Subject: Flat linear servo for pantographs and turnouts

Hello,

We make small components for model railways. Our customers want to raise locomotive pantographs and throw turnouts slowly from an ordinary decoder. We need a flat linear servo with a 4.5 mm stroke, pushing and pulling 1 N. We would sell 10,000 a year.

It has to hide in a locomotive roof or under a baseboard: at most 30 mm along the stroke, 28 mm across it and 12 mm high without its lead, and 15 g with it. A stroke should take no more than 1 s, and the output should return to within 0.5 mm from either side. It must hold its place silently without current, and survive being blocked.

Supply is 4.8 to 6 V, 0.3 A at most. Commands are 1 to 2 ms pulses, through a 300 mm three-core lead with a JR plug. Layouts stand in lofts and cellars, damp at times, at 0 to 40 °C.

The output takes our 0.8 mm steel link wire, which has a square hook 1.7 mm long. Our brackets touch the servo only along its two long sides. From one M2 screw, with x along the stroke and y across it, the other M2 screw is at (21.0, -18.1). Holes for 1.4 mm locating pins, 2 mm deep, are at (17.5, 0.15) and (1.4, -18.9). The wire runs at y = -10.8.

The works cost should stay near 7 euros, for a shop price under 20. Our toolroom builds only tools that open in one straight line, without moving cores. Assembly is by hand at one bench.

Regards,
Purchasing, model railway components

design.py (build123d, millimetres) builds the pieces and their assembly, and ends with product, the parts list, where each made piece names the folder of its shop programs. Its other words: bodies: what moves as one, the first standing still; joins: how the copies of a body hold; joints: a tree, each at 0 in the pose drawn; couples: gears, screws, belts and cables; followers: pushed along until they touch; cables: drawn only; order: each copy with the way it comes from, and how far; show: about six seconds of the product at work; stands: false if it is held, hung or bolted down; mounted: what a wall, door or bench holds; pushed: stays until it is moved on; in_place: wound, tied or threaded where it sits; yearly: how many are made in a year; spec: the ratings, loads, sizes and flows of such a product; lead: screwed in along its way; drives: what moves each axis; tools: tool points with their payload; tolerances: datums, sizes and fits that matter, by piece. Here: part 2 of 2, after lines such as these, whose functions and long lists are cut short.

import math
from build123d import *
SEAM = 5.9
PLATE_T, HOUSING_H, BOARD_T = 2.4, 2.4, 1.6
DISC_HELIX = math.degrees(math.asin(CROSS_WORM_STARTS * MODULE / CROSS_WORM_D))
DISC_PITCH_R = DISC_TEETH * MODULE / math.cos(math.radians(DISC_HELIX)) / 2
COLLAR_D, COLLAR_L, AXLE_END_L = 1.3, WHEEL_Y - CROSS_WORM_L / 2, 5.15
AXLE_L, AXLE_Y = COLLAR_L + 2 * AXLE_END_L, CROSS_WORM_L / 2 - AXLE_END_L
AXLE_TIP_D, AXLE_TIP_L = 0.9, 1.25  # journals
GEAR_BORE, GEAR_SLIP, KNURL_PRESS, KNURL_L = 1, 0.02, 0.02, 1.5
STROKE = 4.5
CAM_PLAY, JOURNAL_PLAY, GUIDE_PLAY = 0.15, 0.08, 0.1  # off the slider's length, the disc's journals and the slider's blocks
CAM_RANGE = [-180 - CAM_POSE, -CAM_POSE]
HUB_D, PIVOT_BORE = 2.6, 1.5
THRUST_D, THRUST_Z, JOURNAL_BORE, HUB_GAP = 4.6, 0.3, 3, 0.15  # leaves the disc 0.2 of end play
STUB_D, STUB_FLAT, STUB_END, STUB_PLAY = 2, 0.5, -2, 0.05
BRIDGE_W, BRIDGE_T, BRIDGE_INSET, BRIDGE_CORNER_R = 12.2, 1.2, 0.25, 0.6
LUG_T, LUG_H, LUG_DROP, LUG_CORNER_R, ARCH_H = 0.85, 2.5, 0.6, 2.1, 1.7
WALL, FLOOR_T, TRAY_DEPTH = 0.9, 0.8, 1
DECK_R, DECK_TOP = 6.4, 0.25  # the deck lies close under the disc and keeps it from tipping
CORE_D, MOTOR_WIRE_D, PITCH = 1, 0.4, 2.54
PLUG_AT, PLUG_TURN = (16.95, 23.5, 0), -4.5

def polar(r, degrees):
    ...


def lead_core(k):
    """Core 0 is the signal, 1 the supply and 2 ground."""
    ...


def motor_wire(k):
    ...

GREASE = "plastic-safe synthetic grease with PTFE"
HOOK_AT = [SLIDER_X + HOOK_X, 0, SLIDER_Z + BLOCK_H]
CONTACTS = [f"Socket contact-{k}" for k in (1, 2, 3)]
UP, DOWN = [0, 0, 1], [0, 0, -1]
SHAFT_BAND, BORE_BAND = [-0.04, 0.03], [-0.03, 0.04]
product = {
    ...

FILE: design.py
    # Supply: 4.8 to 6 V, 0.25 A at most, from the decoder by the red and black cores (28 AWG, 3 A contacts) to J1, then a Schottky diode.
    # Logic rail: 3.3 V, 5 mA, from the regulator U3, for the controller U1 and the sensor.
    # Motor: H-bridge U2 (1.8 A), by two wires from J2; 5.7 V at most. The controller holds it to 21000 rpm, where 1 N draws 0.08 A.
    # A stall draws 0.24 A on 6 V, and is cut after 0.3 s (0.4 J, 10 K in the coil) until the command turns back.
    # The controller must let the motor stop before it drives it back, since a reversal at full speed would draw 0.32 A; the firmware has yet to learn this.
    # Sensor: soldered to the board; its wiper goes to the controller's converter.
    # Command: pulses of 1 to 2 ms by the white core. No brake and no stop button: without pulses the bridge sleeps, and worms and brushes hold.
    # The cores are soldered through the board and crimped in the contacts; they are drawn up to the pads and barrels only
    "cables": [
        *[{"d": CORE_D, "finish": finish, "through": lead_core(k)} for k, finish in enumerate(("white plastic", "#d01c40 plastic", "black plastic"))],
        *[{"d": MOTOR_WIRE_D, "finish": finish, "through": motor_wire(k)} for k, finish in enumerate(("red plastic", "blue plastic"))],
    ],
    "order": [
        # The shaft's tip stands in a hole of the gluing jig, whose depth places the worm
        {"group": "motor", "steps": [{"put": ["Motor stator-1", "Motor rotor-1"]}, {"put": ["Motor worm-1"], "from": [1, 0, 0], "travel": 8}]},
        {"group": "cross shaft", "steps": [
            {"put": ["Axle-1"]}, {"put": ["Cross worm-1"], "from": [0, -1, 0], "travel": 9}, {"put": ["Worm wheel-1"], "from": [0, 1, 0], "travel": 8}]},
        {"group": "board", "steps": [{"put": ["Servo board-1"]}, {"put": ["Position sensor-1", "Sensor rotor-1"], "from": UP, "travel": 5},
                                     {"put": ["Lead anchor-1"], "in_place": "poured"}]},
        {"group": "plug", "steps": [{"put": ["Plug housing-1"]}, {"put": CONTACTS, "from": [*polar(-1, PLUG_TURN), 0], "travel": 16}]},
        {"put": ["Gear housing-1"]},
        {"put": ["@motor"], "from": UP, "travel": 10},
        {"put": ["@cross shaft"], "from": UP, "travel": 8, "grease": f"{GREASE}, on both worms, the wheel and the axle's ends"},
        {"put": ["Cam disc-1"], "from": UP, "travel": 8, "at": [0, 0, SEAM], "lead": round(2 * math.pi * DISC_PITCH_R / math.tan(math.radians(DISC_HELIX))),
         "grease": f"{GREASE}, on teeth, journal, pivot and cam wall; none on the stub"},
        {"put": ["Slider-1"], "from": UP, "travel": 6, "grease": f"{GREASE}, on both noses and blocks"},
        {"put": ["Guide plate-1"], "from": UP, "travel": 10, "grease": f"{GREASE}, in the slot and the groove"},
        {"put": ["@board"], "from": DOWN, "travel": 8},
        {"put": [f"Stack screw-{k}" for k in (1, 2, 3)], "from": DOWN, "travel": 10},
        {"put": ["@plug"], "from": UP, "travel": 10},
    ],
    "show": [
        {"move": {"cam": CAM_RANGE[1]}, "seconds": 1.2},
        {"move": {"cam": CAM_RANGE[0]}, "seconds": 1.8},
        {"move": {"cam": CAM_RANGE[1]}, "seconds": 1.8},
        {"move": {"cam": 0}, "seconds": 1.2},
    ],
    # The knurls never come out under their drawn crests, the axle's ground length sets its end play, and the disc's bearings are held about their drawn play
    "tolerances": {
        "Axle": {"datums": [[AXLE_TIP_D / 4, 0, 0]], "features": [
            *[{"at": [(GEAR_BORE + KNURL_PRESS) / 2, 0, AXLE_L / 2 + side * (COLLAR_L + KNURL_L) / 2], "size": [0, 0.025]} for side in (-1, 1)],
            {"at": [AXLE_TIP_D / 4, 0, AXLE_L], "place": 0.03}]},
        "Cam disc": {"features": [{"at": [0, d / 2, z], "size": SHAFT_BAND} for d, z in (
            (JOURNAL_BORE - JOURNAL_PLAY, 0), (PIVOT_BORE - JOURNAL_PLAY, PLATE_T), (STUB_D - STUB_PLAY, STUB_END / 2))]},
        "Gear housing": {"features": [{"at": [0, JOURNAL_BORE / 2, DECK_TOP - FLOOR_T / 2], "size": BORE_BAND}]},
        "Guide plate": {"features": [{"at": [-PIVOT_BORE / 2, 0, PLATE_T + BRIDGE_T / 2], "size": BORE_BAND}]},
    },
    "stands": False,
    "mounted": ["Guide plate-1"],
    "spec": {"size": [None, None, SEAM + PLATE_T + LUG_H], "grams": 12, "volts": 5, "watts": 0.5,
             "work": [{"drive": "cam", "by": "motor", "out": "stroke", "travel": STROKE, "newtons": 1, "rated": 7.2}],
             "loads": [{"on": "Slider-1", "newtons": 1, "way": [way, 0, 0], "at": HOOK_AT} for way in (1, -1)]},
}
